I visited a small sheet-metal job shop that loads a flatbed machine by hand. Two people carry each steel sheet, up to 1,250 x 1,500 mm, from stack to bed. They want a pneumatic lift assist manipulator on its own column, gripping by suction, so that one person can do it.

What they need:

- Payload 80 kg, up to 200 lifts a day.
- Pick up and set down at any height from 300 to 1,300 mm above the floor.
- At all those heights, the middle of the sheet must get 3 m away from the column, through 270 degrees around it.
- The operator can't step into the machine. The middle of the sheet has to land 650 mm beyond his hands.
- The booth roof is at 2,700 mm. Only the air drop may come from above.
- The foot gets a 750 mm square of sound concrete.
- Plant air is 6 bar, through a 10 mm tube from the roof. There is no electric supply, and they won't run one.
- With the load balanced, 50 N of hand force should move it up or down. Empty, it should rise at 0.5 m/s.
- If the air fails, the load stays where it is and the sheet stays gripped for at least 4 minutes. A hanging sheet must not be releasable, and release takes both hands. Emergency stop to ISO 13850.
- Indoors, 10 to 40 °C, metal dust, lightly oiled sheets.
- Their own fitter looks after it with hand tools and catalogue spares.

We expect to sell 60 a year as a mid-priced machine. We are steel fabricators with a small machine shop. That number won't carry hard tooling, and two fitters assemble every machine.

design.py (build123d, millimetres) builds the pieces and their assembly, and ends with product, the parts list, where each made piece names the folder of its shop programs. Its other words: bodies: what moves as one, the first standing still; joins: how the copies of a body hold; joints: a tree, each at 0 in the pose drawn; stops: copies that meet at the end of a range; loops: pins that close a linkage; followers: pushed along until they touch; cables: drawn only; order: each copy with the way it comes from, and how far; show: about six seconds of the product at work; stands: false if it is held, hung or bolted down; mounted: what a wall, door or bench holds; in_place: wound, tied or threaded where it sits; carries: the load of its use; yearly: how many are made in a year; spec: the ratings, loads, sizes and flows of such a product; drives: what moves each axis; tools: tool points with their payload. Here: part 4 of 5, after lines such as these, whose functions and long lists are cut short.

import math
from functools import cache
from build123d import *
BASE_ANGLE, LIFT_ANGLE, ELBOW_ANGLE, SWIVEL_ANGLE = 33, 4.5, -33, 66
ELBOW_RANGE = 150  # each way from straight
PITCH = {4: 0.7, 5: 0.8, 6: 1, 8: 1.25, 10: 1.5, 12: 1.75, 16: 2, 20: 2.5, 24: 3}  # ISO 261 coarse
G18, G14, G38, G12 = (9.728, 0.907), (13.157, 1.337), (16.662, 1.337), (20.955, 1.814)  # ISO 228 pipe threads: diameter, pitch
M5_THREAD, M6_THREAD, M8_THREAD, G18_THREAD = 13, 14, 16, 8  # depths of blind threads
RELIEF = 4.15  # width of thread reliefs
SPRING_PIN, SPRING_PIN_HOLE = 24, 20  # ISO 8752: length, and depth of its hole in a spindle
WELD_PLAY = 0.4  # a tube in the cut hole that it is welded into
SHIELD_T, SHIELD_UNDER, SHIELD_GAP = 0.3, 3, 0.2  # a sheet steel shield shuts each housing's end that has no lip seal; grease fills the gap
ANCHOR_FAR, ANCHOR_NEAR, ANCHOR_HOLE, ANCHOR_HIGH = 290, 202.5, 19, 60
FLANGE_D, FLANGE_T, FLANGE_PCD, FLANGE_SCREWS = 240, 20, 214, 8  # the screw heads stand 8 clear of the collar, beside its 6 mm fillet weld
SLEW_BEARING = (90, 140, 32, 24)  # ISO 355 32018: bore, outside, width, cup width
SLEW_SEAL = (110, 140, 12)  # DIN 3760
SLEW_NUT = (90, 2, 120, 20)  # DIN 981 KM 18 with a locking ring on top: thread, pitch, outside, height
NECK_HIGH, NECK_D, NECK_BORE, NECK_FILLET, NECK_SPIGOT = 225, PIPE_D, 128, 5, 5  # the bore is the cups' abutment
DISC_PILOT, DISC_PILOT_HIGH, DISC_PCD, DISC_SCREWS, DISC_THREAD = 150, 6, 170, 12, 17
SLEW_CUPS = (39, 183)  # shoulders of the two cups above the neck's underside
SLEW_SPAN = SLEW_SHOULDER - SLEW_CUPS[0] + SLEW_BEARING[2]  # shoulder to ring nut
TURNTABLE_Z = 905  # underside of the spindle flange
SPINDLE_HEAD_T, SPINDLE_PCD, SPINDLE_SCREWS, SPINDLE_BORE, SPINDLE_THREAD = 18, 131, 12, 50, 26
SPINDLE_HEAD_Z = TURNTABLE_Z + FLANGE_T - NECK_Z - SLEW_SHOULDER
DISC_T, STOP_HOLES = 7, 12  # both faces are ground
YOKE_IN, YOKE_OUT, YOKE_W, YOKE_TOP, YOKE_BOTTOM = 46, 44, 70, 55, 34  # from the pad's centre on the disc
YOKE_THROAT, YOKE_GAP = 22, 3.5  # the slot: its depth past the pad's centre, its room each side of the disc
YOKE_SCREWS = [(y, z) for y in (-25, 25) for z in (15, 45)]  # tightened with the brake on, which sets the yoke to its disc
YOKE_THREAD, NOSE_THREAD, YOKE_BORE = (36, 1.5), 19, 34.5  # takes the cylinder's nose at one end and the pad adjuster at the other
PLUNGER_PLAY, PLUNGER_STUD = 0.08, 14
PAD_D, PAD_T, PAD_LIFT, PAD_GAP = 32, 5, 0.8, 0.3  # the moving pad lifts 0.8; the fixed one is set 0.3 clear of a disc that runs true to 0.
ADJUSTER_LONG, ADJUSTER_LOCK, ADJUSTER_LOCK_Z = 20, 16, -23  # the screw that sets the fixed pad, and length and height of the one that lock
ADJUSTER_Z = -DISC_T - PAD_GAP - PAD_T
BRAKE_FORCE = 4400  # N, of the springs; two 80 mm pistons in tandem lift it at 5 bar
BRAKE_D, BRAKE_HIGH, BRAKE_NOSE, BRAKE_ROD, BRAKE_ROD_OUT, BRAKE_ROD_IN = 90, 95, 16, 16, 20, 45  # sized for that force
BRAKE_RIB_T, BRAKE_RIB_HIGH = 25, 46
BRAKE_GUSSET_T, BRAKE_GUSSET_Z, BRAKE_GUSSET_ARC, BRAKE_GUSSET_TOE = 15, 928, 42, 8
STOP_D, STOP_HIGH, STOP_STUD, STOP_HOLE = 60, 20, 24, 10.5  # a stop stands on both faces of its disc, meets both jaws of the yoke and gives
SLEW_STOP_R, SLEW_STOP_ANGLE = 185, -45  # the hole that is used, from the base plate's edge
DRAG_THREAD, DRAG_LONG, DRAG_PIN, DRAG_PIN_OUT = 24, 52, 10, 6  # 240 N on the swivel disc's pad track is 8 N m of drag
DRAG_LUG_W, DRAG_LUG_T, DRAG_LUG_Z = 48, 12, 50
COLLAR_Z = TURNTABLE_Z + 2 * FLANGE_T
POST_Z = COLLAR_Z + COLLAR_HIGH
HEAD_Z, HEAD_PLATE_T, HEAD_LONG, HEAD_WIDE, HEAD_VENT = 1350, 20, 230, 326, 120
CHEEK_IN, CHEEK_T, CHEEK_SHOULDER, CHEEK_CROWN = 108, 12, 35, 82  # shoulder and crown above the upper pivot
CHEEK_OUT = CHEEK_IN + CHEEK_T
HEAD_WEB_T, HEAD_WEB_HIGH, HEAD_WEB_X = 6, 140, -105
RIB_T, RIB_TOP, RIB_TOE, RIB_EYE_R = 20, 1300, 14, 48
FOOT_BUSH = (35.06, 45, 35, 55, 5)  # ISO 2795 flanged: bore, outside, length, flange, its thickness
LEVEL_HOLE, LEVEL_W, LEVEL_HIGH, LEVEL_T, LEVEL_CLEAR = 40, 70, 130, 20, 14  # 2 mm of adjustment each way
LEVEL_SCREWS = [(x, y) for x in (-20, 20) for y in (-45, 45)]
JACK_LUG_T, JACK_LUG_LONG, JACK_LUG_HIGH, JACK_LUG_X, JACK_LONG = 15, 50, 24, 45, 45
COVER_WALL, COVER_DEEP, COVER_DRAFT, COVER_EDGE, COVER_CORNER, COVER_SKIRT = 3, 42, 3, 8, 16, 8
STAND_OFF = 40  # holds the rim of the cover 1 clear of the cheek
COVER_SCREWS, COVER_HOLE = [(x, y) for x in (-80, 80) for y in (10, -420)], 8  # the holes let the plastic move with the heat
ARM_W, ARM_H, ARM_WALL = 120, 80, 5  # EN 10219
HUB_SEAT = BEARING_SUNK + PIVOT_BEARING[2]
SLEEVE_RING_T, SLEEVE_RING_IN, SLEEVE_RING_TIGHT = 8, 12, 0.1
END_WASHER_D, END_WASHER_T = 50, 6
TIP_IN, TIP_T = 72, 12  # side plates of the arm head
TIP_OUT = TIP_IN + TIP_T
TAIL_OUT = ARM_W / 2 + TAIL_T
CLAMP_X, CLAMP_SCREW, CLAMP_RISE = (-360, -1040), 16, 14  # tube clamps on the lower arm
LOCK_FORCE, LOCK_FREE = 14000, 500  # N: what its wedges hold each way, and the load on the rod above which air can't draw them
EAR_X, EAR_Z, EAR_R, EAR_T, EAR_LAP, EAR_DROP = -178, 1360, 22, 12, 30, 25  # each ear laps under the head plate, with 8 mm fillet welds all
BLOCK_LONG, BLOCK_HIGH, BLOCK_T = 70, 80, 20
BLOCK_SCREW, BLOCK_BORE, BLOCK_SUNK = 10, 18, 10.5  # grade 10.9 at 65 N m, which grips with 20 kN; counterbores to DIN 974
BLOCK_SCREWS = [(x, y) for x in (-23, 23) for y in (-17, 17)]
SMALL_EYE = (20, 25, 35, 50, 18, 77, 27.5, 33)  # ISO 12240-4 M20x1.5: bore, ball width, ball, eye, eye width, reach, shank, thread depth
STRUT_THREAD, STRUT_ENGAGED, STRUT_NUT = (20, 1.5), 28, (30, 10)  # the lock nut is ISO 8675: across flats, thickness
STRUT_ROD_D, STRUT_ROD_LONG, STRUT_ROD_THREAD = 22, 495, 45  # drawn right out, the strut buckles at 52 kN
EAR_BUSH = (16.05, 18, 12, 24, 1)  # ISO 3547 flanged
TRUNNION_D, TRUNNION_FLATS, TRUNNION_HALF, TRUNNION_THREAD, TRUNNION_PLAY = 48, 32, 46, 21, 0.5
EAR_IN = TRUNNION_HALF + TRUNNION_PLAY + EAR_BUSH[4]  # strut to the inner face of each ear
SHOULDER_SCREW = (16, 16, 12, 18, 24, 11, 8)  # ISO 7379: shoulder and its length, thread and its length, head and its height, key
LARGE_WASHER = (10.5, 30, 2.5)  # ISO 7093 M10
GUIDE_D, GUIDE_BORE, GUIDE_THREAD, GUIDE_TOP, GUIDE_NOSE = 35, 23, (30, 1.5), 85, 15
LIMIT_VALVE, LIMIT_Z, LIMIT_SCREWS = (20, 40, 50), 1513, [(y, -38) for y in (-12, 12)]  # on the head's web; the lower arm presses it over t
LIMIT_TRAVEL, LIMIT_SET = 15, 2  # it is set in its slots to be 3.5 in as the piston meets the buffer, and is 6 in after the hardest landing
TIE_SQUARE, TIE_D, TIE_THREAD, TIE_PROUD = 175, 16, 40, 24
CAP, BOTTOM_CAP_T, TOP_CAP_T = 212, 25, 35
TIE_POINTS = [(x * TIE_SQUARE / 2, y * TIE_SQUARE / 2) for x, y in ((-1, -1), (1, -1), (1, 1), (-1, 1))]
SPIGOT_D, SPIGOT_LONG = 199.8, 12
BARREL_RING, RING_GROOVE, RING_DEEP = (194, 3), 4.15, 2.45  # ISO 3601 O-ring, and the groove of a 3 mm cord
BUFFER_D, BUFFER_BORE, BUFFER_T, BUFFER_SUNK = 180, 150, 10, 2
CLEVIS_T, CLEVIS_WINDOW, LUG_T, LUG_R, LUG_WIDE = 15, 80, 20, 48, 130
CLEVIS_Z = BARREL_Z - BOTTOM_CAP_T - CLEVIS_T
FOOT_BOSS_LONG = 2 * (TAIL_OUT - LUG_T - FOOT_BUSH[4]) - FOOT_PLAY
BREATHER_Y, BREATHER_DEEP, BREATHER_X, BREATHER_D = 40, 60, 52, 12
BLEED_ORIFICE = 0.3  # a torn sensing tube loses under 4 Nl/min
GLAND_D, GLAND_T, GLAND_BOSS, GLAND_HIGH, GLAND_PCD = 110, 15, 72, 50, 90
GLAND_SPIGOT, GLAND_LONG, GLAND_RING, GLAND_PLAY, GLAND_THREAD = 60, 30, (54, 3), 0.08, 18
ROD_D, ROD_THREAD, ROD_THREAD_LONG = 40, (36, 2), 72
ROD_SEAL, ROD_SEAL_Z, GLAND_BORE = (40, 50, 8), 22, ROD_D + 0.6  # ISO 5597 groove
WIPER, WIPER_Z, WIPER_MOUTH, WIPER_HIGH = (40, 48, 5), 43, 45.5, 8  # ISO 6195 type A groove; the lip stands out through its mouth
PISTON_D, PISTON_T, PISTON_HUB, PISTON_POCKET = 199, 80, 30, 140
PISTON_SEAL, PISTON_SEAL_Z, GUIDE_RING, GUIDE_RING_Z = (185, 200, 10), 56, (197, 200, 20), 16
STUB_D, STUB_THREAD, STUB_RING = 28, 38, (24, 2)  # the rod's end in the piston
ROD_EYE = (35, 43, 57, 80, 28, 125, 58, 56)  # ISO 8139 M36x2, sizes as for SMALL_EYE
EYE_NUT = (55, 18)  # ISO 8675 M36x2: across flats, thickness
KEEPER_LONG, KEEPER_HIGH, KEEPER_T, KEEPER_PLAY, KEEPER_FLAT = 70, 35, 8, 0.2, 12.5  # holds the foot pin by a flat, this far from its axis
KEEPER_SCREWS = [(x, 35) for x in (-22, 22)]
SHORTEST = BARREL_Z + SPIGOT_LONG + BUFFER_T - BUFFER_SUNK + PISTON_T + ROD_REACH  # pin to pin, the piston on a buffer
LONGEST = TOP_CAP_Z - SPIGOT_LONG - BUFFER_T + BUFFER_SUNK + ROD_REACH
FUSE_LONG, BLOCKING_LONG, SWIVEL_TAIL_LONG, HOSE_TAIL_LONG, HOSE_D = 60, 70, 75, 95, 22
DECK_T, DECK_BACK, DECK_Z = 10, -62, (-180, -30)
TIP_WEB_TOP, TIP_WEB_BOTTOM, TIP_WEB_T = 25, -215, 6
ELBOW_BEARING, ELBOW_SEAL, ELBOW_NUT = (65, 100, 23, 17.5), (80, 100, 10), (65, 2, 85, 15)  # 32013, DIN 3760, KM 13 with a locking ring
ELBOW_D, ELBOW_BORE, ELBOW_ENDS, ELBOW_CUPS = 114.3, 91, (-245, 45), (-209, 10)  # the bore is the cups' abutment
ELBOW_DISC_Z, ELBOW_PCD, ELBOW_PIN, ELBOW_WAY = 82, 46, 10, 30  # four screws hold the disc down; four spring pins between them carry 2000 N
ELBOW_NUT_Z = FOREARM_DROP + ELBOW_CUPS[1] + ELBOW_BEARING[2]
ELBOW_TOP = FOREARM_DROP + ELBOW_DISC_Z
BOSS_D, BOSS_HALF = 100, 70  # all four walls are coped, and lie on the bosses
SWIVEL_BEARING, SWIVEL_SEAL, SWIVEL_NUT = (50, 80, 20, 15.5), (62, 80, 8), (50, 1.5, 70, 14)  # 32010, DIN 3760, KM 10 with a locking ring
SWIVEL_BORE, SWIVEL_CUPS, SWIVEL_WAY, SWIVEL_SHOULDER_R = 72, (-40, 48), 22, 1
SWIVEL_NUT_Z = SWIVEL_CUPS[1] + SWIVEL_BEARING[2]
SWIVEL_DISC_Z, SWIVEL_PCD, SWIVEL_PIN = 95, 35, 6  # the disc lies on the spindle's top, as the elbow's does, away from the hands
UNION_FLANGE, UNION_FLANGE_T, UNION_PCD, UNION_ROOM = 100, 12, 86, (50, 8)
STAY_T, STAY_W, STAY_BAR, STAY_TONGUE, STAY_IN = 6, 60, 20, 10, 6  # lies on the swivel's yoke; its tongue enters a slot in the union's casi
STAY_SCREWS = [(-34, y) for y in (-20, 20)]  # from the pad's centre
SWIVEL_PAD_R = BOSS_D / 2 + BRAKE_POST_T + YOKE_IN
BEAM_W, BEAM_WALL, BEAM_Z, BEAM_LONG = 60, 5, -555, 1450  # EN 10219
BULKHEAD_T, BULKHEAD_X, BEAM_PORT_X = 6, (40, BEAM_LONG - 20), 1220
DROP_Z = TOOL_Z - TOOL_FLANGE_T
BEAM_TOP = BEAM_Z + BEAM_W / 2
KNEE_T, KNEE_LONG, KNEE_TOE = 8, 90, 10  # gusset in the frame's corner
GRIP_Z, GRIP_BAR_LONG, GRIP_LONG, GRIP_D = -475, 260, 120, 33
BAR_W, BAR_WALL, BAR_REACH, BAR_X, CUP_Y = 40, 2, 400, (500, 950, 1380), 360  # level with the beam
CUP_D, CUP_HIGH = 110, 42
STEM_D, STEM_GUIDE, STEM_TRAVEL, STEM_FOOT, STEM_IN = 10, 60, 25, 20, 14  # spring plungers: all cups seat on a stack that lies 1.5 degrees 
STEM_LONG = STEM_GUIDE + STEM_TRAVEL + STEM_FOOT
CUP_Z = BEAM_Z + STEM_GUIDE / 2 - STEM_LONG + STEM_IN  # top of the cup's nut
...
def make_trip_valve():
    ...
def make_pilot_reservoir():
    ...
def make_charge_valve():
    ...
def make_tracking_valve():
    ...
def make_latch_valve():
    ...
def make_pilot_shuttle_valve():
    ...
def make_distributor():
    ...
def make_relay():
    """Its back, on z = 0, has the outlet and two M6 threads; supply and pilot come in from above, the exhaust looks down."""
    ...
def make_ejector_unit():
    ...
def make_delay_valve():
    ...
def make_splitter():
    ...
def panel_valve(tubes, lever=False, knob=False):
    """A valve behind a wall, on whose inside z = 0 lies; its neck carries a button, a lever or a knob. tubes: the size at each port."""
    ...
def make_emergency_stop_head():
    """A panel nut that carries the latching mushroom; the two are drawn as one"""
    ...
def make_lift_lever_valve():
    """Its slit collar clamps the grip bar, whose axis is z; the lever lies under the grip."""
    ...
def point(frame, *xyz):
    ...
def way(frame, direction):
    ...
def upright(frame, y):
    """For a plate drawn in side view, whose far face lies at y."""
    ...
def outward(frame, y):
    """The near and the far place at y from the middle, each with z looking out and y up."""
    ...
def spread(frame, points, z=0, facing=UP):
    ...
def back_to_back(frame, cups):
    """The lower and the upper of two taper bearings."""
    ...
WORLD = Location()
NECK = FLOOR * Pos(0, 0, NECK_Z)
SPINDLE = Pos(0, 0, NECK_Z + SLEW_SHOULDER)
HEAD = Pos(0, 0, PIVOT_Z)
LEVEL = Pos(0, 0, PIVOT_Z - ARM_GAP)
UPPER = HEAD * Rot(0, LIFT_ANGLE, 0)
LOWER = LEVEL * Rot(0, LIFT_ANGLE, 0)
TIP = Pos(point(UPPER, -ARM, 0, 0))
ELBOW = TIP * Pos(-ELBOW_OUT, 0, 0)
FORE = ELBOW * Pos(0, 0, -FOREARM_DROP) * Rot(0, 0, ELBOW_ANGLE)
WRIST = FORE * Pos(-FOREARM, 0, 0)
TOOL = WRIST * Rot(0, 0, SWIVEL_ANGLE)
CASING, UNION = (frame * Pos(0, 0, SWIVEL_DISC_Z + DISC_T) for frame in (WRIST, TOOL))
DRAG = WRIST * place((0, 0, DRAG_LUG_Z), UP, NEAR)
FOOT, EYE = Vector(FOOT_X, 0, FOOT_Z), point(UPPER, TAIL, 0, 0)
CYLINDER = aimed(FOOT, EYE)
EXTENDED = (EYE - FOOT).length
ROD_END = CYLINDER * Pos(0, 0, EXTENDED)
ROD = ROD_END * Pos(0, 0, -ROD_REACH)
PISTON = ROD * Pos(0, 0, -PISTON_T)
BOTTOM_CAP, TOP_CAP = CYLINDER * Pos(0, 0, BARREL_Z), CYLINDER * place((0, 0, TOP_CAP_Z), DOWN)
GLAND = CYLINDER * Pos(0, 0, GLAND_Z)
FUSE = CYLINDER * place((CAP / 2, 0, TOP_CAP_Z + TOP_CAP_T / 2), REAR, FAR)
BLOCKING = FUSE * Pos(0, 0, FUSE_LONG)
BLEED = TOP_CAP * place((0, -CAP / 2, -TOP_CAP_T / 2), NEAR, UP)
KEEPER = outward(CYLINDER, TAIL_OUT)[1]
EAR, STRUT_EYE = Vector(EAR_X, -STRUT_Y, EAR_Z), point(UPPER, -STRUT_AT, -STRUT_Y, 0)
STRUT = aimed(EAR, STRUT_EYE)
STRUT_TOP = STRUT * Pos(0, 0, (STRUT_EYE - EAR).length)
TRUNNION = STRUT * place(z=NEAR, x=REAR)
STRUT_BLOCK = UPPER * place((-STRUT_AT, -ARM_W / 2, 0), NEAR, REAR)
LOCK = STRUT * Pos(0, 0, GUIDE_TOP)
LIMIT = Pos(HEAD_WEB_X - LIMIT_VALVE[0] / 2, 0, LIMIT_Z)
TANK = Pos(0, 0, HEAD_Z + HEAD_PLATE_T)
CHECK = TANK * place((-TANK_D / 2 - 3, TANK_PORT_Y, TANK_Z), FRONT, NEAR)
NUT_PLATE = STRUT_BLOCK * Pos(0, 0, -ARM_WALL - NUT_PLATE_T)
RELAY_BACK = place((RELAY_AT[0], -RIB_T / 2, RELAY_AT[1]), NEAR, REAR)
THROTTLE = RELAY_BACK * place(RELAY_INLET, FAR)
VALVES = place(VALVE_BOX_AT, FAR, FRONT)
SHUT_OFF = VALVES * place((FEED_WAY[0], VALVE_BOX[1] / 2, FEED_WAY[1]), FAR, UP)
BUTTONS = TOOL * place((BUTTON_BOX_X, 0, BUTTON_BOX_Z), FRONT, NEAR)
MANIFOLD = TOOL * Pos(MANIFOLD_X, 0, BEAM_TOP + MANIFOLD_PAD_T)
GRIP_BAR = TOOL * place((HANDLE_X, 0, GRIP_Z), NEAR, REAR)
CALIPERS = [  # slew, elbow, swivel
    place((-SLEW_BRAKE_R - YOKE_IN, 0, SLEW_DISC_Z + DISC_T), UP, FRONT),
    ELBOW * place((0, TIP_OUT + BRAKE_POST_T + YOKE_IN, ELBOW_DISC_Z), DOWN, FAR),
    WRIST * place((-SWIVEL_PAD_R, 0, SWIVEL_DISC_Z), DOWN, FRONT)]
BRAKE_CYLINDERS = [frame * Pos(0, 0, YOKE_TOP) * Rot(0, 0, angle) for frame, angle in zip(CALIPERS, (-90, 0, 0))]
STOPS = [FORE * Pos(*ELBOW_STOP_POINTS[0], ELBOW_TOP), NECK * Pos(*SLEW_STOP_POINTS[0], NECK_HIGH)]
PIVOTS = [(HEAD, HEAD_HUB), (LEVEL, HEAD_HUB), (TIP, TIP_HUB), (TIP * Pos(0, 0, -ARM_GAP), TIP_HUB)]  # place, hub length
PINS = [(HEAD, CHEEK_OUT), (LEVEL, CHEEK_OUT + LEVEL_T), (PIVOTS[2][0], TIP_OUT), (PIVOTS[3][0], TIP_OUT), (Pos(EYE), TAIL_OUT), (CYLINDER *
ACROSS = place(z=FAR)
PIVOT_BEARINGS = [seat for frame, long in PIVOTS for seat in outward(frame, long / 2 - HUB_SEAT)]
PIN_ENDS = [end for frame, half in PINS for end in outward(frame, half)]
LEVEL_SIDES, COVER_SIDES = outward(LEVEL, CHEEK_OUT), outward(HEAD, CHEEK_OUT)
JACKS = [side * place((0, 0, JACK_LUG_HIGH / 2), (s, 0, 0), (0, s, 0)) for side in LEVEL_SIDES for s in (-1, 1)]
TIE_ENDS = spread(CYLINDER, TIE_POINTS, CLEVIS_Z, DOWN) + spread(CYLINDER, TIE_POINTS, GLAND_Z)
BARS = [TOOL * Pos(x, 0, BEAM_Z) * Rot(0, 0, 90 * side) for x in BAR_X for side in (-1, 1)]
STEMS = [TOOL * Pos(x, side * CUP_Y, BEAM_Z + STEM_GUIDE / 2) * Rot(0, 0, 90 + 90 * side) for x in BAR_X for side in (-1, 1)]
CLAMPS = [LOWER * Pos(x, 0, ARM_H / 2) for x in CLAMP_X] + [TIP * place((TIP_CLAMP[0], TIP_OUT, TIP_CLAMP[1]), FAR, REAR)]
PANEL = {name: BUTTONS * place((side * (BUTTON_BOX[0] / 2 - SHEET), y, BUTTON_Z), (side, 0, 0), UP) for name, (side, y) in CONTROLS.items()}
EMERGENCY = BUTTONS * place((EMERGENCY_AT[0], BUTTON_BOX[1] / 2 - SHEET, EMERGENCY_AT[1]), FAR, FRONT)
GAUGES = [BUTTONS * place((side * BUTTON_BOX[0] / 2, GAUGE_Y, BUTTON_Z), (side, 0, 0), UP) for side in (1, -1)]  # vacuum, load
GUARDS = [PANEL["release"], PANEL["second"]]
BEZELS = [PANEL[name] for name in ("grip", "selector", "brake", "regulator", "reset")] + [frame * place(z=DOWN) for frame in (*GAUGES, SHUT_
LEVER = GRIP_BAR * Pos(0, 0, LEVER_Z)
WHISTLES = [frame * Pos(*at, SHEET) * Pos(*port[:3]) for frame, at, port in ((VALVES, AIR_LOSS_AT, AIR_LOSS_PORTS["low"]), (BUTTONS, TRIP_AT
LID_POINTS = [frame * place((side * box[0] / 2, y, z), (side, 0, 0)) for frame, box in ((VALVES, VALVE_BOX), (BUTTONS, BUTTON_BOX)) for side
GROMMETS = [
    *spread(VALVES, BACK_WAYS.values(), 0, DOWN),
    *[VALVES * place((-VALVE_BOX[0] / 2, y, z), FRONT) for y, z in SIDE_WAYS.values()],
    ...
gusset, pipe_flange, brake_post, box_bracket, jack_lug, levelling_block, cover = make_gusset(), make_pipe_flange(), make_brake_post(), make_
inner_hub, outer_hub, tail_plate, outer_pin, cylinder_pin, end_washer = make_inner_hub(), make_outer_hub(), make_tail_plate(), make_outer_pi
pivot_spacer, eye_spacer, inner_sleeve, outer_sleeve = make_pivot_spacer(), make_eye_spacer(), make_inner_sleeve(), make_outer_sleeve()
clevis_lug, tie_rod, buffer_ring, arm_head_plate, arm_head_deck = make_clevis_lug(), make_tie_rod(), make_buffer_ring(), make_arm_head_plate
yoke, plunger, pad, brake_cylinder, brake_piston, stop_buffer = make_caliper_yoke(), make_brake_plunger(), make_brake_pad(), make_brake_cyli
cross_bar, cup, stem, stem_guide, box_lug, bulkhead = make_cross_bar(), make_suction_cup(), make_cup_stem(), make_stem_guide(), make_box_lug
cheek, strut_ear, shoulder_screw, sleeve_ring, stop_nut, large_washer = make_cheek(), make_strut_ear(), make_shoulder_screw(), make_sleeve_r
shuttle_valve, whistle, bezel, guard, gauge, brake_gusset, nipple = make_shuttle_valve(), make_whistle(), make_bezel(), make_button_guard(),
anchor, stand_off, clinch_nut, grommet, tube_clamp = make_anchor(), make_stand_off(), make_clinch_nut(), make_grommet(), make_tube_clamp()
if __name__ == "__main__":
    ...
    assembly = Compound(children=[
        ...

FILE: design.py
        *[at * washer(12) for at in spread(NECK, FLANGE_POINTS, FLANGE_T)],  # Neck washer
        *[at * nut(12) for at in spread(NECK, FLANGE_POINTS, FLANGE_T + WASHER[12][2])],  # Neck nut
        *[at * taper_bearing(SLEW_BEARING, False) for at in back_to_back(NECK, SLEW_CUPS)],  # Slew bearing cup
        *[at * taper_bearing(SLEW_BEARING, True) for at in back_to_back(NECK, SLEW_CUPS)],  # Slew bearing cone
        NECK * Pos(0, 0, NECK_HIGH + DISC_PILOT_HIGH - SLEW_SEAL[2]) * lip_seal(SLEW_SEAL),  # Slew seal-1
        NECK * Pos(0, 0, NECK_HIGH) * make_slew_brake_disc(),  # Slew brake disc-1
        *[at * cap_screw(8, 20) for at in spread(NECK, DISC_POINTS, NECK_HIGH + DISC_T)],  # Slew disc screw
        SPINDLE * make_slew_spindle(),  # Slew spindle-1
        SPINDLE * place((0, 0, -SLEW_SPAN), DOWN) * bearing_shield(SLEW_BEARING),  # Slew shield-1
        SPINDLE * place((0, 0, -SLEW_SPAN - SHIELD_T), DOWN) * ring_nut(SLEW_NUT),  # Slew ring nut-1
        Pos(0, 0, TURNTABLE_Z) * make_spindle_flange(),  # Spindle flange-1
        *[at * cap_screw(12, 35) for at in spread(SPINDLE, SPINDLE_POINTS, SPINDLE_HEAD_Z + SPINDLE_HEAD_T)],  # Spindle screw

        Pos(0, 0, TURNTABLE_Z + FLANGE_T) * pipe_flange,  # Post flange-1
        *[at * cap_screw(12, 40) for at in spread(WORLD, FLANGE_POINTS, COLLAR_Z)],  # Post screw
        Pos(0, 0, COLLAR_Z) * make_post_collar(),  # Post collar-1
        Pos(0, 0, POST_Z) * make_post(),  # Post-1
        Pos(0, 0, HEAD_Z) * make_head_plate(),  # Head plate-1
        upright(HEAD, -CHEEK_IN) * cheek,  # Near cheek-1
        upright(HEAD, CHEEK_OUT) * cheek,  # Far cheek-1
        TANK * place((HEAD_WEB_X, 0, 0), REAR, FAR) * make_head_web(),  # Head web-1
        upright(WORLD, RIB_T / 2) * make_cylinder_rib(),  # Cylinder rib-1
        Pos(FOOT) * ACROSS * make_foot_boss(),  # Foot boss-1
        *[at * flanged_bush(FOOT_BUSH) for at in outward(Pos(FOOT), FOOT_BOSS_LONG / 2)],  # Foot bush
        upright(Rot(0, 0, 180) * Pos(0, 0, COLLAR_Z), BRAKE_RIB_T / 2) * make_brake_rib(),  # Brake rib-1
        *[place((0, 0, BRAKE_GUSSET_Z + z), facing, FRONT) * brake_gusset for z, facing in ((0, UP), (BRAKE_GUSSET_T, DOWN))],  # Brake gusset
        *[Pos(0, 0, VALVE_BOX_AT[2] + y - BOX_BRACKET_T / 2) * box_bracket for y in BOX_BRACKET_Y],  # Box bracket
        *[at * levelling_block for at in LEVEL_SIDES],  # Levelling block
        *[at * large_washer for side in LEVEL_SIDES for at in spread(side, LEVEL_SCREWS, LEVEL_T)],  # Levelling washer
        *[at * cap_screw(10, 35) for side in LEVEL_SIDES for at in spread(side, LEVEL_SCREWS, LEVEL_T + LARGE_WASHER[2])],  # Levelling screw
        *[at * Pos(0, 0, JACK_LUG_X) * jack_lug for at in JACKS],  # Jack lug
        *[at * Pos(0, 0, LEVEL_W / 2 + JACK_LONG) * hex_bolt(12, JACK_LONG) for at in JACKS],  # Jack screw
        *[at * Pos(0, 0, JACK_LUG_X + JACK_LUG_T) * nut(12, True) for at in JACKS],  # Jack nut
        *[at * stand_off for side in COVER_SIDES for at in spread(side, COVER_SCREWS)],  # Stand off
        *[at * Pos(0, 0, STAND_OFF + COVER_WALL - COVER_DEEP) * cover for at in COVER_SIDES],  # Cheek cover
        *[at * button_screw(6, 12) for side in COVER_SIDES for at in spread(side, COVER_SCREWS, STAND_OFF + COVER_WALL)],  # Cover screw

        UPPER * make_upper_arm(),  # Upper arm-1
        LOWER * make_lower_arm(),  # Lower arm-1
        *[frame * ACROSS * inner_hub for frame, _ in PIVOTS[:2]],  # Inner hub
        *[frame * ACROSS * outer_hub for frame, _ in PIVOTS[2:]],  # Outer hub
        *[upright(UPPER, y) * tail_plate for y in (-ARM_W / 2, TAIL_OUT)],  # Tail plate
        *[at * pivot_bearing(True) for at in PIVOT_BEARINGS],  # Pivot bearing inner
        *[at * pivot_bearing(False) for at in PIVOT_BEARINGS],  # Pivot bearing outer
        *[frame * ACROSS * Pos(0, 0, HUB_SEAT - long / 2) * inner_sleeve for frame, long in PIVOTS[:2]],  # Inner sleeve
        *[frame * ACROSS * Pos(0, 0, HUB_SEAT - long / 2) * outer_sleeve for frame, long in PIVOTS[2:]],  # Outer sleeve
        *[at * Pos(0, 0, -SLEEVE_RING_IN) * sleeve_ring for at in PIVOT_BEARINGS],  # Sleeve ring
        *[at * pivot_spacer for frame, long in PIVOTS for at in outward(frame, long / 2)],  # Pivot spacer
        HEAD * ACROSS * make_upper_pin(),  # Upper pin-1
        LEVEL * ACROSS * make_lower_pin(),  # Lower pin-1
        *[frame * ACROSS * outer_pin for frame, _ in PINS[2:4]],  # Outer pin
        Pos(EYE) * ACROSS * make_cylinder_pin(),  # Cylinder pin-1
        outward(CYLINDER, KEEPER_T / 2)[1] * make_foot_pin(),  # Foot pin-1
        KEEPER * make_pin_keeper(),  # Pin keeper-1
        *[at * cap_screw(8, 25) for at in spread(KEEPER, KEEPER_SCREWS, KEEPER_T)],  # Keeper screw
        *[at * end_washer for at in PIN_ENDS],  # End washer
        *[at * Pos(0, 0, END_WASHER_T) * hex_bolt(12, 30) for at in PIN_ENDS],  # Pin screw with thread lock
        *[at * tube_clamp for at in CLAMPS],  # Tube clamp
        *[at * Pos(0, y, 26) * cap_screw(5, 35) for at in CLAMPS for y in (-CLAMP_SCREW, CLAMP_SCREW)],  # Tube clamp screw

        NUT_PLATE * make_nut_plate(),  # Nut plate-1
        STRUT_BLOCK * make_strut_block(),  # Strut block-1
        *[at * cap_screw(BLOCK_SCREW, 25) for at in spread(STRUT_BLOCK, BLOCK_SCREWS, BLOCK_T - BLOCK_SUNK)],  # Strut block screw
        *[STRUT_BLOCK * Pos(0, 0, BLOCK_T + z) * washer(20) for z in (0, WASHER[20][2] + SMALL_EYE[1])],  # Strut washer
        STRUT_TOP * rod_end_ball(SMALL_EYE),  # Strut eye ball-1
        STRUT_TOP * rod_end(SMALL_EYE, STRUT_THREAD[0]),  # Strut eye-1
        STRUT_TOP * Pos(0, 0, -SMALL_EYE[5] - STRUT_NUT[1]) * hexagon(*STRUT_NUT, STRUT_THREAD[0]),  # Strut eye nut-1
        STRUT_TOP * place((0, -SMALL_EYE[1] / 2 - WASHER[20][2], 0), NEAR) * cap_screw(20, 50),  # Strut eye screw-1
        STRUT_TOP * Pos(0, 0, STRUT_ENGAGED - SMALL_EYE[5] - STRUT_ROD_THREAD) * make_brake_rod(),  # Brake rod-1
        STRUT * make_rod_guide(),  # Rod guide-1
        LOCK * make_rod_lock(),  # Rod lock-1
        TRUNNION * make_trunnion(),  # Trunnion-1
        *[upright(Pos(EAR), y) * strut_ear for y in (-EAR_IN, EAR_IN + EAR_T)],  # Strut ear
        *[at * place(z=DOWN) * flanged_bush(EAR_BUSH) for at in outward(Pos(EAR), EAR_IN)],  # Ear bush
        *[at * shoulder_screw for at in outward(STRUT, TRUNNION_HALF)],  # Trunnion screw
        LIMIT * make_limit_valve(),  # Limit valve-1
        LIMIT * make_limit_plunger(),  # Limit plunger-1
        *[LIMIT * place((-LIMIT_VALVE[0] / 2, y, z), FRONT) * cap_screw(5, 30) for y, z in LIMIT_SCREWS],  # Limit valve screw

        CYLINDER * Pos(0, 0, CLEVIS_Z) * make_clevis_plate(),  # Clevis plate-1
        *[upright(CYLINDER, y) * clevis_lug for y in (LUG_T - TAIL_OUT, TAIL_OUT)],  # Clevis lug
        BOTTOM_CAP * make_bottom_cap(),  # Bottom cap-1
        BOTTOM_CAP * make_barrel(),  # Barrel-1
        TOP_CAP * make_top_cap(),  # Top cap-1
        *[cap * Pos(0, 0, SPIGOT_LONG / 2) * o_ring(*BARREL_RING) for cap in (BOTTOM_CAP, TOP_CAP)],  # Barrel O-ring
        *[cap * Pos(0, 0, SPIGOT_LONG - BUFFER_SUNK) * buffer_ring for cap in (BOTTOM_CAP, TOP_CAP)],  # Buffer ring
        *[at * tie_rod for at in spread(CYLINDER, TIE_POINTS, CLEVIS_Z - TIE_PROUD)],  # Tie rod
        *[at * washer(16) for at in TIE_ENDS],  # Tie washer
        *[at * Pos(0, 0, WASHER[16][2]) * nut(16) for at in TIE_ENDS],  # Tie nut
        GLAND * make_gland(),  # Gland-1
        GLAND * Pos(0, 0, -GLAND_LONG / 2) * o_ring(*GLAND_RING),  # Gland O-ring-1
        GLAND * Pos(0, 0, -GLAND_LONG) * make_rod_bush(),  # Rod bush-1
        GLAND * Pos(0, 0, ROD_SEAL_Z) * cup_seal(ROD_SEAL, False),  # Rod seal-1
        GLAND * Pos(0, 0, WIPER_Z) * make_wiper(),  # Wiper-1
        *[at * cap_screw(8, 30) for at in spread(GLAND, GLAND_POINTS, GLAND_T)],  # Gland screw
        BOTTOM_CAP * place((CAP / 2, BREATHER_Y, -BOTTOM_CAP_T / 2), REAR) * make_breather(),  # Breather-1
        BLEED * make_bleed_valve(),  # Bleed valve-1
        FUSE * make_hose_burst_valve(),  # Hose burst valve-1
        BLOCKING * make_blocking_valve(),  # Blocking valve-1
        BLOCKING * Pos(0, 0, BLOCKING_LONG) * make_swivel_hose_tail(),  # Swivel hose tail-1
        RELAY_BACK * place(RELAY_HOSE, DOWN) * make_hose_tail(),  # Hose tail-1
        PISTON * make_piston(),  # Piston-1
        PISTON * place((0, 0, PISTON_SEAL_Z + PISTON_SEAL[2]), DOWN) * cup_seal(PISTON_SEAL, True),  # Piston seal-1
        PISTON * Pos(0, 0, GUIDE_RING_Z) * make_guide_ring(),  # Guide ring-1
        ROD * make_piston_rod(),  # Piston rod-1
        ROD * Pos(0, 0, -PISTON_HUB / 2) * o_ring(*STUB_RING),  # Piston O-ring-1
        ROD * place((0, 0, -PISTON_HUB), DOWN) * washer(24),  # Piston washer-1
        ROD * place((0, 0, -PISTON_HUB - WASHER[24][2]), DOWN) * lock_nut(24),  # Piston nut-1
        ROD_END * Pos(0, 0, -ROD_EYE[5] - EYE_NUT[1]) * hexagon(*EYE_NUT, ROD_THREAD[0]),  # Rod eye nut-1
        ROD_END * rod_end(ROD_EYE, ROD_THREAD[0]),  # Rod eye-1
        ROD_END * rod_end_ball(ROD_EYE),  # Rod eye ball-1
        *[at * eye_spacer for at in outward(Pos(EYE), ROD_EYE[1] / 2)],  # Eye spacer

        *[upright(TIP, y) * arm_head_plate for y in (-TIP_IN, TIP_OUT)],  # Arm head plate
        *[ELBOW * Pos(0, 0, z) * arm_head_deck for z in DECK_Z],  # Arm head deck
        TIP * place((DECK_BACK, 0, TIP_WEB_BOTTOM), REAR, FAR) * make_arm_head_web(),  # Arm head web-1
        ELBOW * make_elbow_housing(),  # Elbow housing-1
        *[at * taper_bearing(ELBOW_BEARING, False) for at in back_to_back(ELBOW, ELBOW_CUPS)],  # Elbow bearing cup
        *[at * taper_bearing(ELBOW_BEARING, True) for at in back_to_back(ELBOW, ELBOW_CUPS)],  # Elbow bearing cone
        ELBOW * place((0, 0, ELBOW_ENDS[0] + ELBOW_SEAL[2]), DOWN) * lip_seal(ELBOW_SEAL),  # Elbow seal-1
        FORE * make_elbow_spindle(),  # Elbow spindle-1
        FORE * Pos(0, 0, ELBOW_NUT_Z) * bearing_shield(ELBOW_BEARING),  # Elbow shield-1
        FORE * Pos(0, 0, ELBOW_NUT_Z + SHIELD_T) * ring_nut(ELBOW_NUT),  # Elbow ring nut-1
        FORE * Pos(0, 0, ELBOW_TOP) * make_elbow_brake_disc(),  # Elbow brake disc-1
        *[at * cap_screw(8, 20) for at in spread(FORE, ELBOW_POINTS, ELBOW_TOP + DISC_T)],  # Elbow disc screw
        *[at * spring_pin(ELBOW_PIN) for at in spread(FORE, ELBOW_PINS, ELBOW_TOP + DISC_T)],  # Elbow disc pin
        *[at * Pos(0, 0, DISC_T) * stop_buffer for at in STOPS],  # Stop buffer
        *[at * place(z=DOWN) * stop_nut for at in STOPS],  # Stop nut
        FORE * make_forearm(),  # Forearm-1
        WRIST * make_swivel_housing(),  # Swivel housing-1
        *[at * taper_bearing(SWIVEL_BEARING, False) for at in back_to_back(WRIST, SWIVEL_CUPS)],  # Swivel bearing cup
        *[at * taper_bearing(SWIVEL_BEARING, True) for at in back_to_back(WRIST, SWIVEL_CUPS)],  # Swivel bearing cone
        WRIST * place((0, 0, SWIVEL_SEAL[2] - BOSS_HALF), DOWN) * lip_seal(SWIVEL_SEAL),  # Swivel seal-1
        TOOL * make_swivel_spindle(),  # Swivel spindle-1
        TOOL * Pos(0, 0, SWIVEL_NUT_Z) * bearing_shield(SWIVEL_BEARING),  # Swivel shield-1
        TOOL * Pos(0, 0, SWIVEL_NUT_Z + SHIELD_T) * ring_nut(SWIVEL_NUT),  # Swivel ring nut-1
        *[frame * at * nipple for frame, seats in ((NECK, SLEW_NIPPLES), (ELBOW, ELBOW_NIPPLES), (WRIST, SWIVEL_NIPPLES)) for at in seats],  # Grease nipple
        TOOL * Pos(0, 0, SWIVEL_DISC_Z) * make_swivel_brake_disc(),  # Swivel brake disc-1
        *[at * cap_screw(6, 16) for at in spread(UNION, SWIVEL_POINTS)],  # Swivel disc screw
        *[at * spring_pin(SWIVEL_PIN) for at in spread(UNION, SWIVEL_PINS)],  # Swivel disc pin
        DRAG * make_drag_lug(),  # Drag lug-1
        DRAG * Pos(SWIVEL_PAD_R, 0, SWIVEL_DISC_Z - DRAG_LUG_Z) * make_drag_plunger(),  # Drag plunger-1
        DRAG * place((SWIVEL_PAD_R, 0, 0), DOWN) * nut(DRAG_THREAD, True),  # Drag nut-1
        UNION * make_union_shaft(),  # Union shaft-1
        CASING * make_union_casing(),  # Union casing-1
        *[at * cap_screw(5, 20) for at in spread(UNION, UNION_POINTS, UNION_FLANGE_T)],  # Union screw
        CALIPERS[2] * place((0, 0, -YOKE_BOTTOM), DOWN) * make_union_stay(),  # Union stay-1
        *[at * cap_screw(5, 16) for at in spread(CALIPERS[2], STAY_SCREWS, -YOKE_BOTTOM - STAY_T, DOWN)],  # Stay screw

        *[at * place((-YOKE_IN, 0, 0), FRONT, NEAR) * brake_post for at in CALIPERS],  # Brake post
        *[at * yoke for at in CALIPERS],  # Caliper yoke
        *[at * place((YOKE_OUT, y, z), REAR) * cap_screw(10, 100) for at in CALIPERS for y, z in YOKE_SCREWS],  # Yoke screw
        *[at * Pos(0, 0, ADJUSTER_Z) * pad for at in CALIPERS],  # Fixed pad
        *[at * Pos(0, 0, ADJUSTER_Z) * set_screw(YOKE_THREAD[0], ADJUSTER_LONG) for at in CALIPERS],  # Pad adjuster
        *[at * place((0, YOKE_THREAD[0] / 2, ADJUSTER_LOCK_Z), NEAR) * set_screw(6, ADJUSTER_LOCK) for at in CALIPERS],  # Adjuster lock screw
        *[at * Pos(0, 0, PAD_LIFT) * pad for at in CALIPERS],  # Moving pad
        *[at * Pos(0, 0, PAD_LIFT + PAD_T) * plunger for at in CALIPERS],  # Brake plunger
        *[at * brake_cylinder for at in BRAKE_CYLINDERS],  # Brake cylinder
        *[at * brake_piston for at in BRAKE_CYLINDERS],  # Brake piston

        TOOL * Pos(0, 0, DROP_Z) * make_tool_flange(),  # Tool flange-1
        *[at * washer(8) for at in spread(TOOL, TOOL_POINTS, DROP_Z, DOWN)],  # Tool washer
        *[at * cap_screw(8, 25) for at in spread(TOOL, TOOL_POINTS, DROP_Z - WASHER[8][2], DOWN)],  # Tool screw
        TOOL * Pos(0, 0, BEAM_Z) * make_drop_tube(),  # Drop tube-1
        TOOL * Pos(0, 0, BEAM_Z) * make_beam(),  # Beam-1
        *[TOOL * place((x - BULKHEAD_T, 0, BEAM_Z - WELD_PLAY / 2), REAR) * bulkhead for x in BULKHEAD_X],  # Beam bulkhead
        upright(TOOL * Pos(BEAM_W / 2, 0, BEAM_TOP), KNEE_T / 2) * make_knee_gusset(),  # Knee gusset-1
        TOOL * make_handle(),  # Handle-1
        GRIP_BAR * make_grip_bar(),  # Grip bar-1
        GRIP_BAR * Pos(0, 0, GRIP_BAR_LONG) * make_grip(),  # Grip-1
        *[BUTTONS * Pos(0, y, -BOX_LUG_T) * box_lug for y in BOX_LUG_Y],  # Box lug
        TOOL * place((BEAM_LONG, 0, BEAM_Z), REAR) * tube_plug(BEAM_W, BEAM_WALL),  # Beam plug-1
        *[at * cross_bar for at in BARS],  # Cross bar
        *[at * place((BAR_REACH, 0, 0), REAR) * tube_plug(BAR_W, BAR_WALL) for at in BARS],  # Bar plug
        *[at * stem_guide for at in STEMS],  # Stem guide
        *[at * stem for at in STEMS],  # Cup stem
        *[at * Pos(0, 0, z - STEM_GUIDE / 2) * nut(16, True) for z in (BAR_W / 2, -BAR_W / 2 - THIN_NUT[16]) for at in STEMS],  # Stem nut
        *[at * Pos(0, 0, STEM_IN - STEM_LONG) * cup for at in STEMS],  # Suction cup
        MANIFOLD * Pos(0, 0, -MANIFOLD_PAD_T) * make_manifold_pad(),  # Manifold pad-1
        MANIFOLD * make_vacuum_manifold(),  # Vacuum manifold-1
        *[MANIFOLD * Pos(x, 0, MANIFOLD_W) * cap_screw(5, 35) for x in (-MANIFOLD_SCREW, MANIFOLD_SCREW)],  # Manifold screw
        TOOL * Pos(BEAM_PORT_X, 0, BEAM_TOP) * make_beam_elbow(),  # Beam elbow-1

        TANK * make_reservoir(),  # Reservoir-1
        CHECK * make_check_valve(),  # Check valve-1
        *[at * cap_screw(6, 12) for at in spread(TANK, TANK_SCREWS, TANK_FOOT_T)],  # Reservoir screw with thread lock
        RELAY_BACK * make_relay(),  # Relay valve-1
        *[RELAY_BACK * place((0, y, -RIB_T), DOWN) * cap_screw(6, 30) for y in RELAY_SCREWS],  # Relay screw
        RELAY_BACK * place(RELAY_EXHAUST, NEAR) * make_exhaust_throttle(),  # Exhaust throttle-1
        THROTTLE * make_inlet_throttle(),  # Inlet throttle-1
        VALVES * make_valve_box(),  # Valve box-1
        VALVES * place((0, 0, VALVE_BOX[2] + SHEET + LID_LIFT), DOWN) * make_valve_box_lid(),  # Valve box lid-1
        SHUT_OFF * make_shut_off_valve(),  # Shut-off valve-1
        VALVES * Pos(*FILTER_AT, SHEET) * make_filter_regulator(),  # Filter regulator-1
        VALVES * Pos(*REGULATOR_AT, SHEET) * make_precision_regulator(),  # Precision regulator-1
        VALVES * Pos(*PILOT_TANK_AT, SHEET) * make_pilot_reservoir(),  # Pilot reservoir-1
        VALVES * Pos(*AIR_LOSS_AT, SHEET) * make_air_loss_valve(),  # Air loss valve-1
        VALVES * Pos(*LOAD_AT, SHEET) * make_load_sensing_valve(),  # Load sensing valve-1
        VALVES * Pos(*CHARGE_AT, SHEET) * make_charge_valve(),  # Charge valve-1
        VALVES * Pos(*TRACKING_AT, SHEET) * make_tracking_valve(),  # Tracking valve-1
        *[frame * Pos(*at, SHEET) * shuttle_valve for frame, at in ((VALVES, SHUTTLE_AT), (BUTTONS, LATCH_SHUTTLE_AT))],  # Shuttle valve
        VALVES * Pos(*DISTRIBUTOR_AT, SHEET) * make_distributor(),  # Distributor-1
        BUTTONS * make_button_box(),  # Button box-1
        BUTTONS * place((0, 0, BUTTON_BOX[2] + SHEET + LID_LIFT), DOWN) * make_button_box_lid(),  # Button box lid-1
        BUTTONS * Pos(*EJECTOR_AT, SHEET) * make_ejector_unit(),  # Ejector unit-1
        BUTTONS * Pos(*TIMER_AT, SHEET) * make_delay_valve(),  # Delay valve-1
        BUTTONS * Pos(*SPLITTER_AT, SHEET) * make_splitter(),  # Splitter-1
        BUTTONS * Pos(*TRIP_AT, SHEET) * make_trip_valve(),  # Trip valve-1
        BUTTONS * Pos(*LATCH_AT, SHEET) * make_latch_valve(),  # Latch valve-1
        BUTTONS * Pos(*PILOT_SHUTTLE_AT, SHEET) * make_pilot_shuttle_valve(),  # Pilot shuttle valve-1
        *[at * whistle for at in WHISTLES],  # Whistle
        PANEL["grip"] * panel_valve((4, 4)),  # Grip button valve-1
        *[at * panel_valve((4, 4)) for at in GUARDS],  # Release button valve
        *[at * Pos(0, 0, SHEET) * guard for at in GUARDS],  # Button guard
        PANEL["brake"] * panel_valve((6, 6, 4), lever=True),  # Brake lever valve-1
        PANEL["selector"] * panel_valve((6, 6), knob=True),  # Load selector valve-1
        PANEL["regulator"] * panel_valve((6, 6, 4), knob=True),  # Load regulator-1
        PANEL["reset"] * panel_valve((6, 6, 6)),  # Reset button valve-1
        EMERGENCY * panel_valve((6, 6)),  # Emergency stop valve-1
        EMERGENCY * Pos(0, 0, SHEET) * make_emergency_stop_head(),  # Emergency stop head-1
        LEVER * make_lift_lever_valve(),  # Lift lever valve-1
        LEVER * place(LEVER_SCREW, FAR) * cap_screw(5, 16),  # Lever clamp screw-1
        GAUGES[0] * gauge,  # Vacuum gauge-1
        GAUGES[1] * gauge,  # Load gauge-1
        *[at * Pos(0, 0, SHEET) * bezel for at in BEZELS],  # Bezel
        *[at * button_screw(5, 10) for at in spread(VALVES, VALVE_SCREWS, 0, DOWN) + spread(BUTTONS, TOOL_VALVE_SCREWS, 0, DOWN)],  # Valve screw
        *[at * cap_screw(6, 12) for at in spread(VALVES, VALVE_BOX_SCREWS, SHEET)],  # Box screw
        *[at * cap_screw(6, 8) for at in spread(BUTTONS, BUTTON_BOX_SCREWS, SHEET)],  # Button box screw with thread lock
        *[at * place((0, 0, -SHEET), DOWN) * clinch_nut for at in LID_POINTS],  # Clinch nut
        *[at * Pos(0, 0, SHEET + LID_PLAY) * button_screw(4, 8) for at in LID_POINTS],  # Lid screw with thread lock
        *[at * grommet for at in GROMMETS],  # Grommet
    ])


# ================================================================ product
RED, BLACK, BRIGHT = "#a5122d paint", "black paint", "zinc steel"
S235, S355, C45, SHAFT, ALUMINIUM, STAINLESS, DC01 = "mild steel S235", "structural steel S355", "steel C45", "hardened shaft steel", "aluminium 6061-T6", "stainless steel 304", "steel DC01"


def n(name, *numbers):
    """Copies by their numbers; a range is (first, last)."""
    return [f"{name}-{k}" for number in numbers or (1,) for k in (range(number[0], number[1] + 1) if isinstance(number, tuple) else (number,))]


def made(material, finish, *names, **more):
    return {name: {"folder": name.lower().replace(" ", "_"), "material": material, "finish": finish, **more} for name in names}


def thread(male, d, pitch, start, end):
    return {"male": male, "d": d, "pitch": pitch, "from": list(start), "to": list(end)}


def on_axis(male, size, low, high):
    return thread(male, *size[:2], (0, 0, low), (0, 0, high))


def back_threads(points, size=5, deep=10):
    return [thread(False, size, PITCH[size], (x, y, 0), (x, y, deep)) for x, y in points]


def unit(name, material, finish, grams=0, threads=(), **more):
    return {"bought": name, "material": material, "finish": finish, **({"grams": grams} if grams else {}), **({"threads": list(threads)} if threads else {}), **more}


def standard(name, *pieces):
    return {piece: {"bought": name} for piece in pieces}


def joined(kind, first, *others):
    return [[first, other, kind] for group in others for other in group]


def put(copies, direction=UP, travel=60, frame=WORLD, **more):
    return {"put": copies, "from": [round(v, 5) for v in way(frame, direction)], "travel": travel, **more}


def steered(copies, frame, *moves):
    """Several straight moves, from its place outward."""
    return {"put": copies, "path": [[round(v, 3) for v in way(frame, move)] for move in moves]}


def from_outside(copies, frame, points, lift):
    """Fasteners of a flange that something overhangs: each comes in sideways, then along its hole."""
    return [steered([copy], frame, (0, 0, lift), (2 * x, 2 * y, 0)) for copy, (x, y) in zip(copies, points)]


def along(copies, places, travel=60, direction=UP):
    """Each copy comes along the z of its own place."""
    return [put([copy], direction, travel, frame) for copy, frame in zip(copies, places)]


def group(name, first, *steps):
    return {"group": name, "steps": [{"put": first}, *steps]}


def taper_pair(joint, k, frame=WORLD, travel=60):
    return put(n(f"{joint} bearing cup", k) + n(f"{joint} bearing cone", k), (DOWN, UP)[k - 1], travel, frame)


def pivot_bearings(k):
    near, far = (n("Pivot bearing inner", j) + n("Pivot bearing outer", j) for j in (2 * k - 1, 2 * k))
    return [put(near, NEAR, 40), put([f"@sleeve {k}"], FAR, 210), put(far, FAR, 40), put(n("Pivot spacer", 2 * k - 1), NEAR, 20), put(n("Pivot spacer", 2 * k), FAR, 20)]


def pin_ends(k):
    return [put(n(name, j), side, 40) for j, side in ((2 * k - 1, NEAR), (2 * k, FAR)) for name in ("End washer", "Pin screw with thread lock")]


def caliper(k):
    frame = CALIPERS[k - 1]
    return [group(f"brake cylinder {k}", n("Brake cylinder", k) + n("Brake piston", k), put(n("Brake plunger", k), DOWN, 30, frame), put(n("Moving pad", k), DOWN, 20, frame)),
            group(f"pad {k}", n("Pad adjuster", k), put(n("Fixed pad", k), UP, 20, frame)),
            group(f"caliper {k}", n("Caliper yoke", k), put([f"@pad {k}"], DOWN, 40, frame), put(n("Adjuster lock screw", k), FAR, 30, frame), put([f"@brake cylinder {k}"], UP, 70, frame)),
            put([f"@caliper {k}"], REAR, 100, frame), put(n("Yoke screw", (4 * k - 3, 4 * k)), REAR, 110, frame)]


def hinge(name, parent, child, at, axis, **more):
    return {"name": name, "type": "hinge", "on": parent, "moves": child, "at": list(at), "axis": list(axis), **more}


def slide(name, parent, child, frame, direction, **more):
    return {"name": name, "type": "slide", "on": parent, "moves": child, "at": list(frame.position), "axis": list(way(frame, direction)), **more}


STEEL, SPRING_BRAKE = "bearing steel 100Cr6", f"spring-applied brake cylinder, {BRAKE_FORCE} N, 3 stroke, lifted by air at 5 bar, nose M36x1.5"
ROTARY_UNION, CUP_PLUNGER = "five-way rotary union for air, flanged, with 22 mm through bore, 10 bar", f"suction cup spring plunger M16, {STEM_TRAVEL} stroke, 10 to 20 N, with swivel elbow for 8 mm tube"
ROLLER_VALVE = f"roller plunger 3/2 valve, normally open, switches at 1.5 of {LIMIT_TRAVEL} mm travel, for 4 mm tube"
BRAKES = [("slew", "head", "Slew brake disc-1"), ("elbow", "arm head", "Elbow brake disc-1"), ("swivel", "forearm", "Swivel brake disc-1")]
STROKE_RANGE = [SHORTEST - EXTENDED, LONGEST - EXTENDED]
TURN_RANGE = [-ELBOW_RANGE - ELBOW_ANGLE, ELBOW_RANGE - ELBOW_ANGLE]
SLEW_REACH = 180 - math.degrees(math.asin((YOKE_W + STOP_D) / 2 / SLEW_STOP_R))  # each way from where the stop lies opposite the caliper
SLEW_RANGE = [BASE_ANGLE + SLEW_STOP_ANGLE + side * SLEW_REACH for side in (-1, 1)]
SLEEVES = n("Inner sleeve", 1, 2) + n("Outer sleeve", 1, 2)
PANEL_VALVES = [*n("Grip button valve"), *n("Load selector valve"), *n("Release button valve"), *n("Brake lever valve"), *n("Load regulator"), *n("Release button valve", 2), *n("Reset button valve")]
LOAD_CENTRE = point(TOOL, sum(BAR_X) / len(BAR_X), 0, CUP_Z - CUP_HIGH)


def caliper_body(k):
    one_each = ("Brake post", "Caliper yoke", "Fixed pad", "Pad adjuster", "Adjuster lock screw", "Brake cylinder")
    return [f"{name}-{k}" for name in one_each] + n("Yoke screw", (4 * k - 3, 4 * k))


def first_of(*names):
    return [f"{name}-1" for name in names]


product = {
    "name": "Pneumatic lift assist manipulator",
    "yearly": 60,
    "pieces": {
        **made(S235, BLACK, "Base plate", "Column", "Gusset", "Clevis plate", "Clevis lug"),
        **made(S235, RED, "Spindle flange", "Post collar", "Post", "Head plate", "Head web", "Strut ear", "Brake rib", "Brake gusset", "Brake post", "Box bracket", "Jack lug",
               "Arm head plate", "Arm head deck", "Arm head web", "Tool flange", "Knee gusset", "Manifold pad", "Box lug", "Cross bar"),
        **made(S235, RED, "Drag lug", threads=back_threads([(SWIVEL_PAD_R, 0)], DRAG_THREAD, DRAG_LUG_T)),
        **made(S235, "steel", "Nut plate", "Beam bulkhead"),
        **{name: {"folder": "cheek", "material": S235, "finish": RED} for name in ("Near cheek", "Far cheek")},
        "Column flange": {"folder": "pipe_flange", "material": S235, "finish": BLACK},
        "Post flange": {"folder": "pipe_flange", "material": S235, "finish": RED},
        **made(S355, RED, "Cylinder rib", "Foot boss", "Upper arm", "Lower arm", "Inner hub", "Outer hub", "Tail plate", "Elbow housing", "Elbow spindle", "Forearm", "Swivel housing", "Drop tube", "Beam",
               "Handle", "Grip bar"),
        **made("ductile iron", RED, "Slew neck"),
        **made(C45, "blackened steel", "Slew spindle", "Swivel spindle"),
        **made(C45, BRIGHT, "Tie rod", "End washer", "Strut block"),
        **made(C45, BRIGHT, "Trunnion", threads=[thread(False, *GUIDE_THREAD, (0, TRUNNION_FLATS / 2, 0), (0, -TRUNNION_FLATS / 2, 0))]),
        **made(C45, BRIGHT, "Rod guide", threads=[on_axis(True, GUIDE_THREAD, -TRUNNION_FLATS / 2, TRUNNION_FLATS / 2 - RELIEF)]),
        **made(S235, BRIGHT, "Levelling block", "Pivot spacer", "Eye spacer", "Inner sleeve", "Outer sleeve", "Pin keeper", "Union stay"),
        **made("acetal (POM)", "white plastic", "Sleeve ring"),
        **made(SHAFT, "steel", "Upper pin", "Lower pin", "Outer pin", "Cylinder pin", "Foot pin"),
        **made(SHAFT, "chrome", "Piston rod"),
        **made(SHAFT, "chrome", "Brake rod", threads=[on_axis(True, STRUT_THREAD, RELIEF, STRUT_ROD_THREAD)]),
        **made(STAINLESS, "stainless steel", "Slew brake disc", "Elbow brake disc", "Swivel brake disc"),
        **made("stainless steel 303", "stainless steel", "Brake plunger"),
        **made(ALUMINIUM, BLACK, "Bottom cap", "Top cap", "Gland"),
        **made(ALUMINIUM, "anodised aluminium", "Piston"),
        **made(ALUMINIUM, "anodised aluminium", "Caliper yoke", threads=[on_axis(False, YOKE_THREAD, -YOKE_BOTTOM, -DISC_T - YOKE_GAP), on_axis(False, YOKE_THREAD, YOKE_TOP, YOKE_TOP - NOSE_THREAD)]),
        **made("aluminium 6063-T6", "anodised aluminium", "Barrel"),
        **made("phosphor bronze", "bronze", "Rod bush"),
        **made("ABS", "#a5122d plastic", "Cheek cover"),
        **made(DC01, RED, "Valve box", "Valve box lid", "Button box"),
        **made(DC01, BLACK, "Button box lid"),

        **standard("ISO4762 M20x50 10.9", "Strut eye screw"), **standard("ISO4762 M12x60", "Neck screw"), **standard("ISO4762 M12x40", "Post screw"), **standard("ISO4762 M12x35 10.9", "Spindle screw"),
        **standard("ISO4762 M10x100 10.9", "Yoke screw"), **standard("ISO4762 M10x35", "Levelling screw"), **standard("ISO4762 M10x25 10.9", "Strut block screw"), **standard("ISO4762 M8x25 10.9", "Tool screw"),
        **standard("ISO4762 M8x30", "Gland screw"), **standard("ISO4762 M8x25", "Keeper screw"), **standard("ISO4762 M8x20", "Slew disc screw", "Elbow disc screw"),
        **standard("ISO4762 M6x30", "Relay screw"), **standard("ISO4762 M6x16", "Swivel disc screw"), **standard("ISO4762 M6x12", "Reservoir screw with thread lock", "Box screw"),
        **standard("ISO4762 M6x8", "Button box screw with thread lock"), **standard("ISO4762 M5x35", "Tube clamp screw", "Manifold screw"),
        **standard("ISO4762 M5x30", "Limit valve screw"), **standard("ISO4762 M5x20", "Union screw"), **standard("ISO4762 M5x16", "Stay screw", "Lever clamp screw"),
        **standard("ISO7380 M6x12", "Cover screw"), **standard("ISO7380 M5x10", "Valve screw"), **standard("ISO7380 M4x8", "Lid screw with thread lock"), **standard("CLINCH M4", "Clinch nut"),
        **standard("ISO4017 M12x30", "Pin screw with thread lock"), **standard(f"ISO4017 M12x{JACK_LONG}", "Jack screw"),
        **standard("ISO4032 M16", "Anchor nut", "Tie nut"), **standard("ISO4032 M12", "Neck nut"), **standard("ISO4035 M12", "Jack nut"), **standard("ISO4035 M16", "Stem nut"),
        **standard("ISO7040 M24", "Piston nut"), **standard("ISO4035 M24", "Drag nut"),
        **standard("ISO7089 M24", "Piston washer"), **standard("ISO7089 M20", "Strut washer"), **standard("ISO7089 M16", "Anchor washer", "Tie washer"), **standard("ISO7089 M12", "Neck washer"), **standard("ISO7089 M8", "Tool washer"),
        **{name: {"bought": "ORING {}x{}".format(*size)} for name, size in (("Barrel O-ring", BARREL_RING), ("Gland O-ring", GLAND_RING), ("Piston O-ring", STUB_RING))},
        "Anchor": unit("bonded anchor rod M16", S355, BRIGHT, 0, [on_axis(True, (16, 2), 0, ANCHOR_HIGH)]),
        "Stand off": unit("hexagon stand-off M6x40, male and female", S235, BRIGHT, 0, [on_axis(True, (6, 1), 0, -10), on_axis(False, (6, 1), STAND_OFF, STAND_OFF - M6_THREAD)]),
        **{f"{joint} bearing {ring}": unit(f"taper roller bearing {number}, {size[0]}x{size[1]}x{size[2]}", STEEL, "steel", round(grams * share))
           for joint, number, size, grams in (("Slew", 32018, SLEW_BEARING, 1750), ("Elbow", 32013, ELBOW_BEARING, 630), ("Swivel", 32010, SWIVEL_BEARING, 370)) for ring, share in (("cup", 0.32), ("cone", 0.68))},
        **{f"{joint} seal": unit("radial shaft seal DIN 3760 {}x{}x{} NBR".format(*size), "rubber NBR", "black rubber") for joint, size in (("Slew", SLEW_SEAL), ("Elbow", ELBOW_SEAL), ("Swivel", SWIVEL_SEAL))},
        **{f"{joint} shield": unit(f"sheet steel sealing shield for a taper roller bearing {size[0]}x{size[1]}", DC01, BRIGHT) for joint, size in (("Slew", SLEW_BEARING), ("Elbow", ELBOW_BEARING), ("Swivel", SWIVEL_BEARING))},
        "Grease nipple": unit("grease nipple DIN 71412 A M6", C45, BRIGHT, 0, [on_axis(True, (6, 1), 0, -5.5)]),
        **{f"{joint} ring nut": unit(f"self-locking slotted ring nut M{size[0]}x{size[1]}", C45, "blackened steel", 0, [on_axis(False, size, 0, size[3])]) for joint, size in (("Slew", SLEW_NUT), ("Elbow", ELBOW_NUT), ("Swivel", SWIVEL_NUT))},
        **{f"Pivot bearing {ring}": unit("sealed spherical roller bearing 22207-2RS C3, 35x72x28", STEEL, "steel", grams) for ring, grams in (("inner", 140), ("outer", 380))},
        "Foot bush": unit("flanged bush ISO 2795 35x45x35, oil-filled bronze", "sintered bronze", "bronze"),
        "Ear bush": unit("flanged wrapped bush ISO 3547 16x18x12", "phosphor bronze", "bronze"),
        "Levelling washer": unit("large washer ISO 7093 M10", S235, BRIGHT),
        "Trunnion screw": unit("shoulder screw ISO 7379 16x16 M12", "alloy steel 42CrMo4", "blackened steel", 0, [on_axis(True, (12, 1.75), 0, -SHOULDER_SCREW[3])]),
        **{f"{joint} disc pin": unit(f"slotted spring pin ISO 8752 {d}x{SPRING_PIN}", "spring steel", "blackened steel") for joint, d in (("Elbow", ELBOW_PIN), ("Swivel", SWIVEL_PIN))},
        "Rod eye": unit("rod eye ISO 8139 M36x2 with spherical bearing", C45, "blackened steel", 1650, [on_axis(False, ROD_THREAD, -ROD_EYE[5], ROD_EYE[7] - ROD_EYE[5])]),
        "Rod eye ball": unit("rod eye ISO 8139 M36x2 with spherical bearing", STEEL, "steel", 350),
        "Rod eye nut": unit("thin nut ISO 8675 M36x2", C45, "blackened steel", 0, [on_axis(False, ROD_THREAD, 0, EYE_NUT[1])]),
        "Strut eye": unit("rod end ISO 12240-4 M20x1.5, female", C45, BRIGHT, 300, [on_axis(False, STRUT_THREAD, -SMALL_EYE[5], SMALL_EYE[7] - SMALL_EYE[5])]),
        "Strut eye ball": unit("rod end ISO 12240-4 M20x1.5, female", STEEL, "steel", 95),
        "Strut eye nut": unit("thin nut ISO 8675 M20x1.5", C45, BRIGHT, 0, [on_axis(False, STRUT_THREAD, 0, STRUT_NUT[1])]),
        "Rod lock": unit(f"spring-applied two-way wedge rod lock for a {STRUT_ROD_D} mm rod, {LOCK_FORCE} N, opens at 4 bar and only under {LOCK_FREE} N, with quick exhaust, open signal and release screw",
                         C45, BRIGHT, 2400, [on_axis(False, GUIDE_THREAD, 0, GUIDE_NOSE + 2)]),
        "Piston seal": unit("low-friction pneumatic piston seal 200x185x10 NBR, PTFE-faced lips", "rubber NBR", "black rubber"),
        "Rod seal": unit("low-friction pneumatic rod seal 40x50x8 NBR, PTFE-faced lips", "rubber NBR", "black rubber"),
        "Wiper": unit("rod wiper 40x48x5 polyurethane, ISO 6195 type A", "TPU", "black rubber"),
        "Guide ring": unit("piston guide band 20x1.5, PTFE, cut to length", "PTFE", "grey plastic", flexible=True),
        "Buffer ring": unit("slotted cylinder buffer ring 180x150x10 NBR", "rubber NBR", "black rubber"),
        "Breather": unit("sintered breather silencer G3/8", "brass C360", "brass", 0, [on_axis(True, G38, 0, -10)]),
        "Bleed valve": unit(f"hand bleed valve G1/8 with a {BLEED_ORIFICE} mm orifice in its branch for 4 mm tube", "brass C360", "nickel", 0, [on_axis(True, G18, 0, -6)]),
        "Hose burst valve": unit("hose burst valve G1/2, shuts at 1000 Nl/min, 10 bar", "brass C360", "nickel", 0, [on_axis(True, G12, 0, -12), on_axis(False, G12, FUSE_LONG, FUSE_LONG - 14)]),
        "Blocking valve": unit("in-line pilot-operated blocking valve G1/2, 10 bar", "brass C360", "nickel", 0, [on_axis(True, G12, 0, -12), on_axis(True, G12, BLOCKING_LONG - 14, BLOCKING_LONG)]),
        "Swivel hose tail": unit("crimped hose tail with G1/2 swivel nut for 13 mm hose", S235, BRIGHT, 0, [on_axis(False, G12, -11, 0)]),
        "Hose tail": unit("crimped hose tail G1/2 for 13 mm hose", S235, BRIGHT, 0, [on_axis(True, G12, 0, -12)]),
        "Brake cylinder": unit(SPRING_BRAKE, ALUMINIUM, "anodised aluminium", 1400, [on_axis(True, YOKE_THREAD, 0, -BRAKE_NOSE)]),
        "Brake piston": unit(SPRING_BRAKE, STAINLESS, "stainless steel", 95, [on_axis(False, (10, 1.5), -BRAKE_ROD_OUT, PLUNGER_STUD + 2 - BRAKE_ROD_OUT)]),
        **{name: unit("brake friction pad 32x5", "bakelite", "#4a4038 plastic") for name in ("Fixed pad", "Moving pad")},
        "Pad adjuster": unit("headless socket screw plug M36x1.5x20", C45, "blackened steel", 0, [on_axis(True, YOKE_THREAD, 0, -ADJUSTER_LONG)]),
        "Adjuster lock screw": unit("nylon-tipped socket set screw M6x16", C45, "blackened steel", 0, [on_axis(True, (6, 1), 0, -ADJUSTER_LOCK)]),
        "Stop buffer": unit("steel stop pin with M10 stud, in a polyurethane sleeve 60x20", C45, "black rubber", 110, [on_axis(True, (10, 1.5), 0, -STOP_STUD)]),
        "Stop nut": unit("steel stop with self-locking M10 thread, in a polyurethane sleeve 60x20", C45, "black rubber", 85, [on_axis(False, (10, 1.5), 0, STOP_HIGH)]),
        "Drag plunger": unit("spring plunger screw M24 with friction tip, 240 N", C45, "blackened steel", 0, [on_axis(True, (DRAG_THREAD, PITCH[DRAG_THREAD]), -DRAG_PIN_OUT, -DRAG_PIN_OUT - DRAG_LONG)]),
        "Union shaft": unit(ROTARY_UNION, ALUMINIUM, "anodised aluminium", 650),
        "Union casing": unit(ROTARY_UNION, ALUMINIUM, BLACK, 600),
        "Grommet": unit("push-in grommet for a 25 mm hole", "rubber EPDM", "black rubber"),
        "Tube clamp": unit("tube clamp 19 mm", "PP", "black plastic"),
        "Grip": unit("hand grip for 25 mm tube", "rubber NBR", "black rubber"),
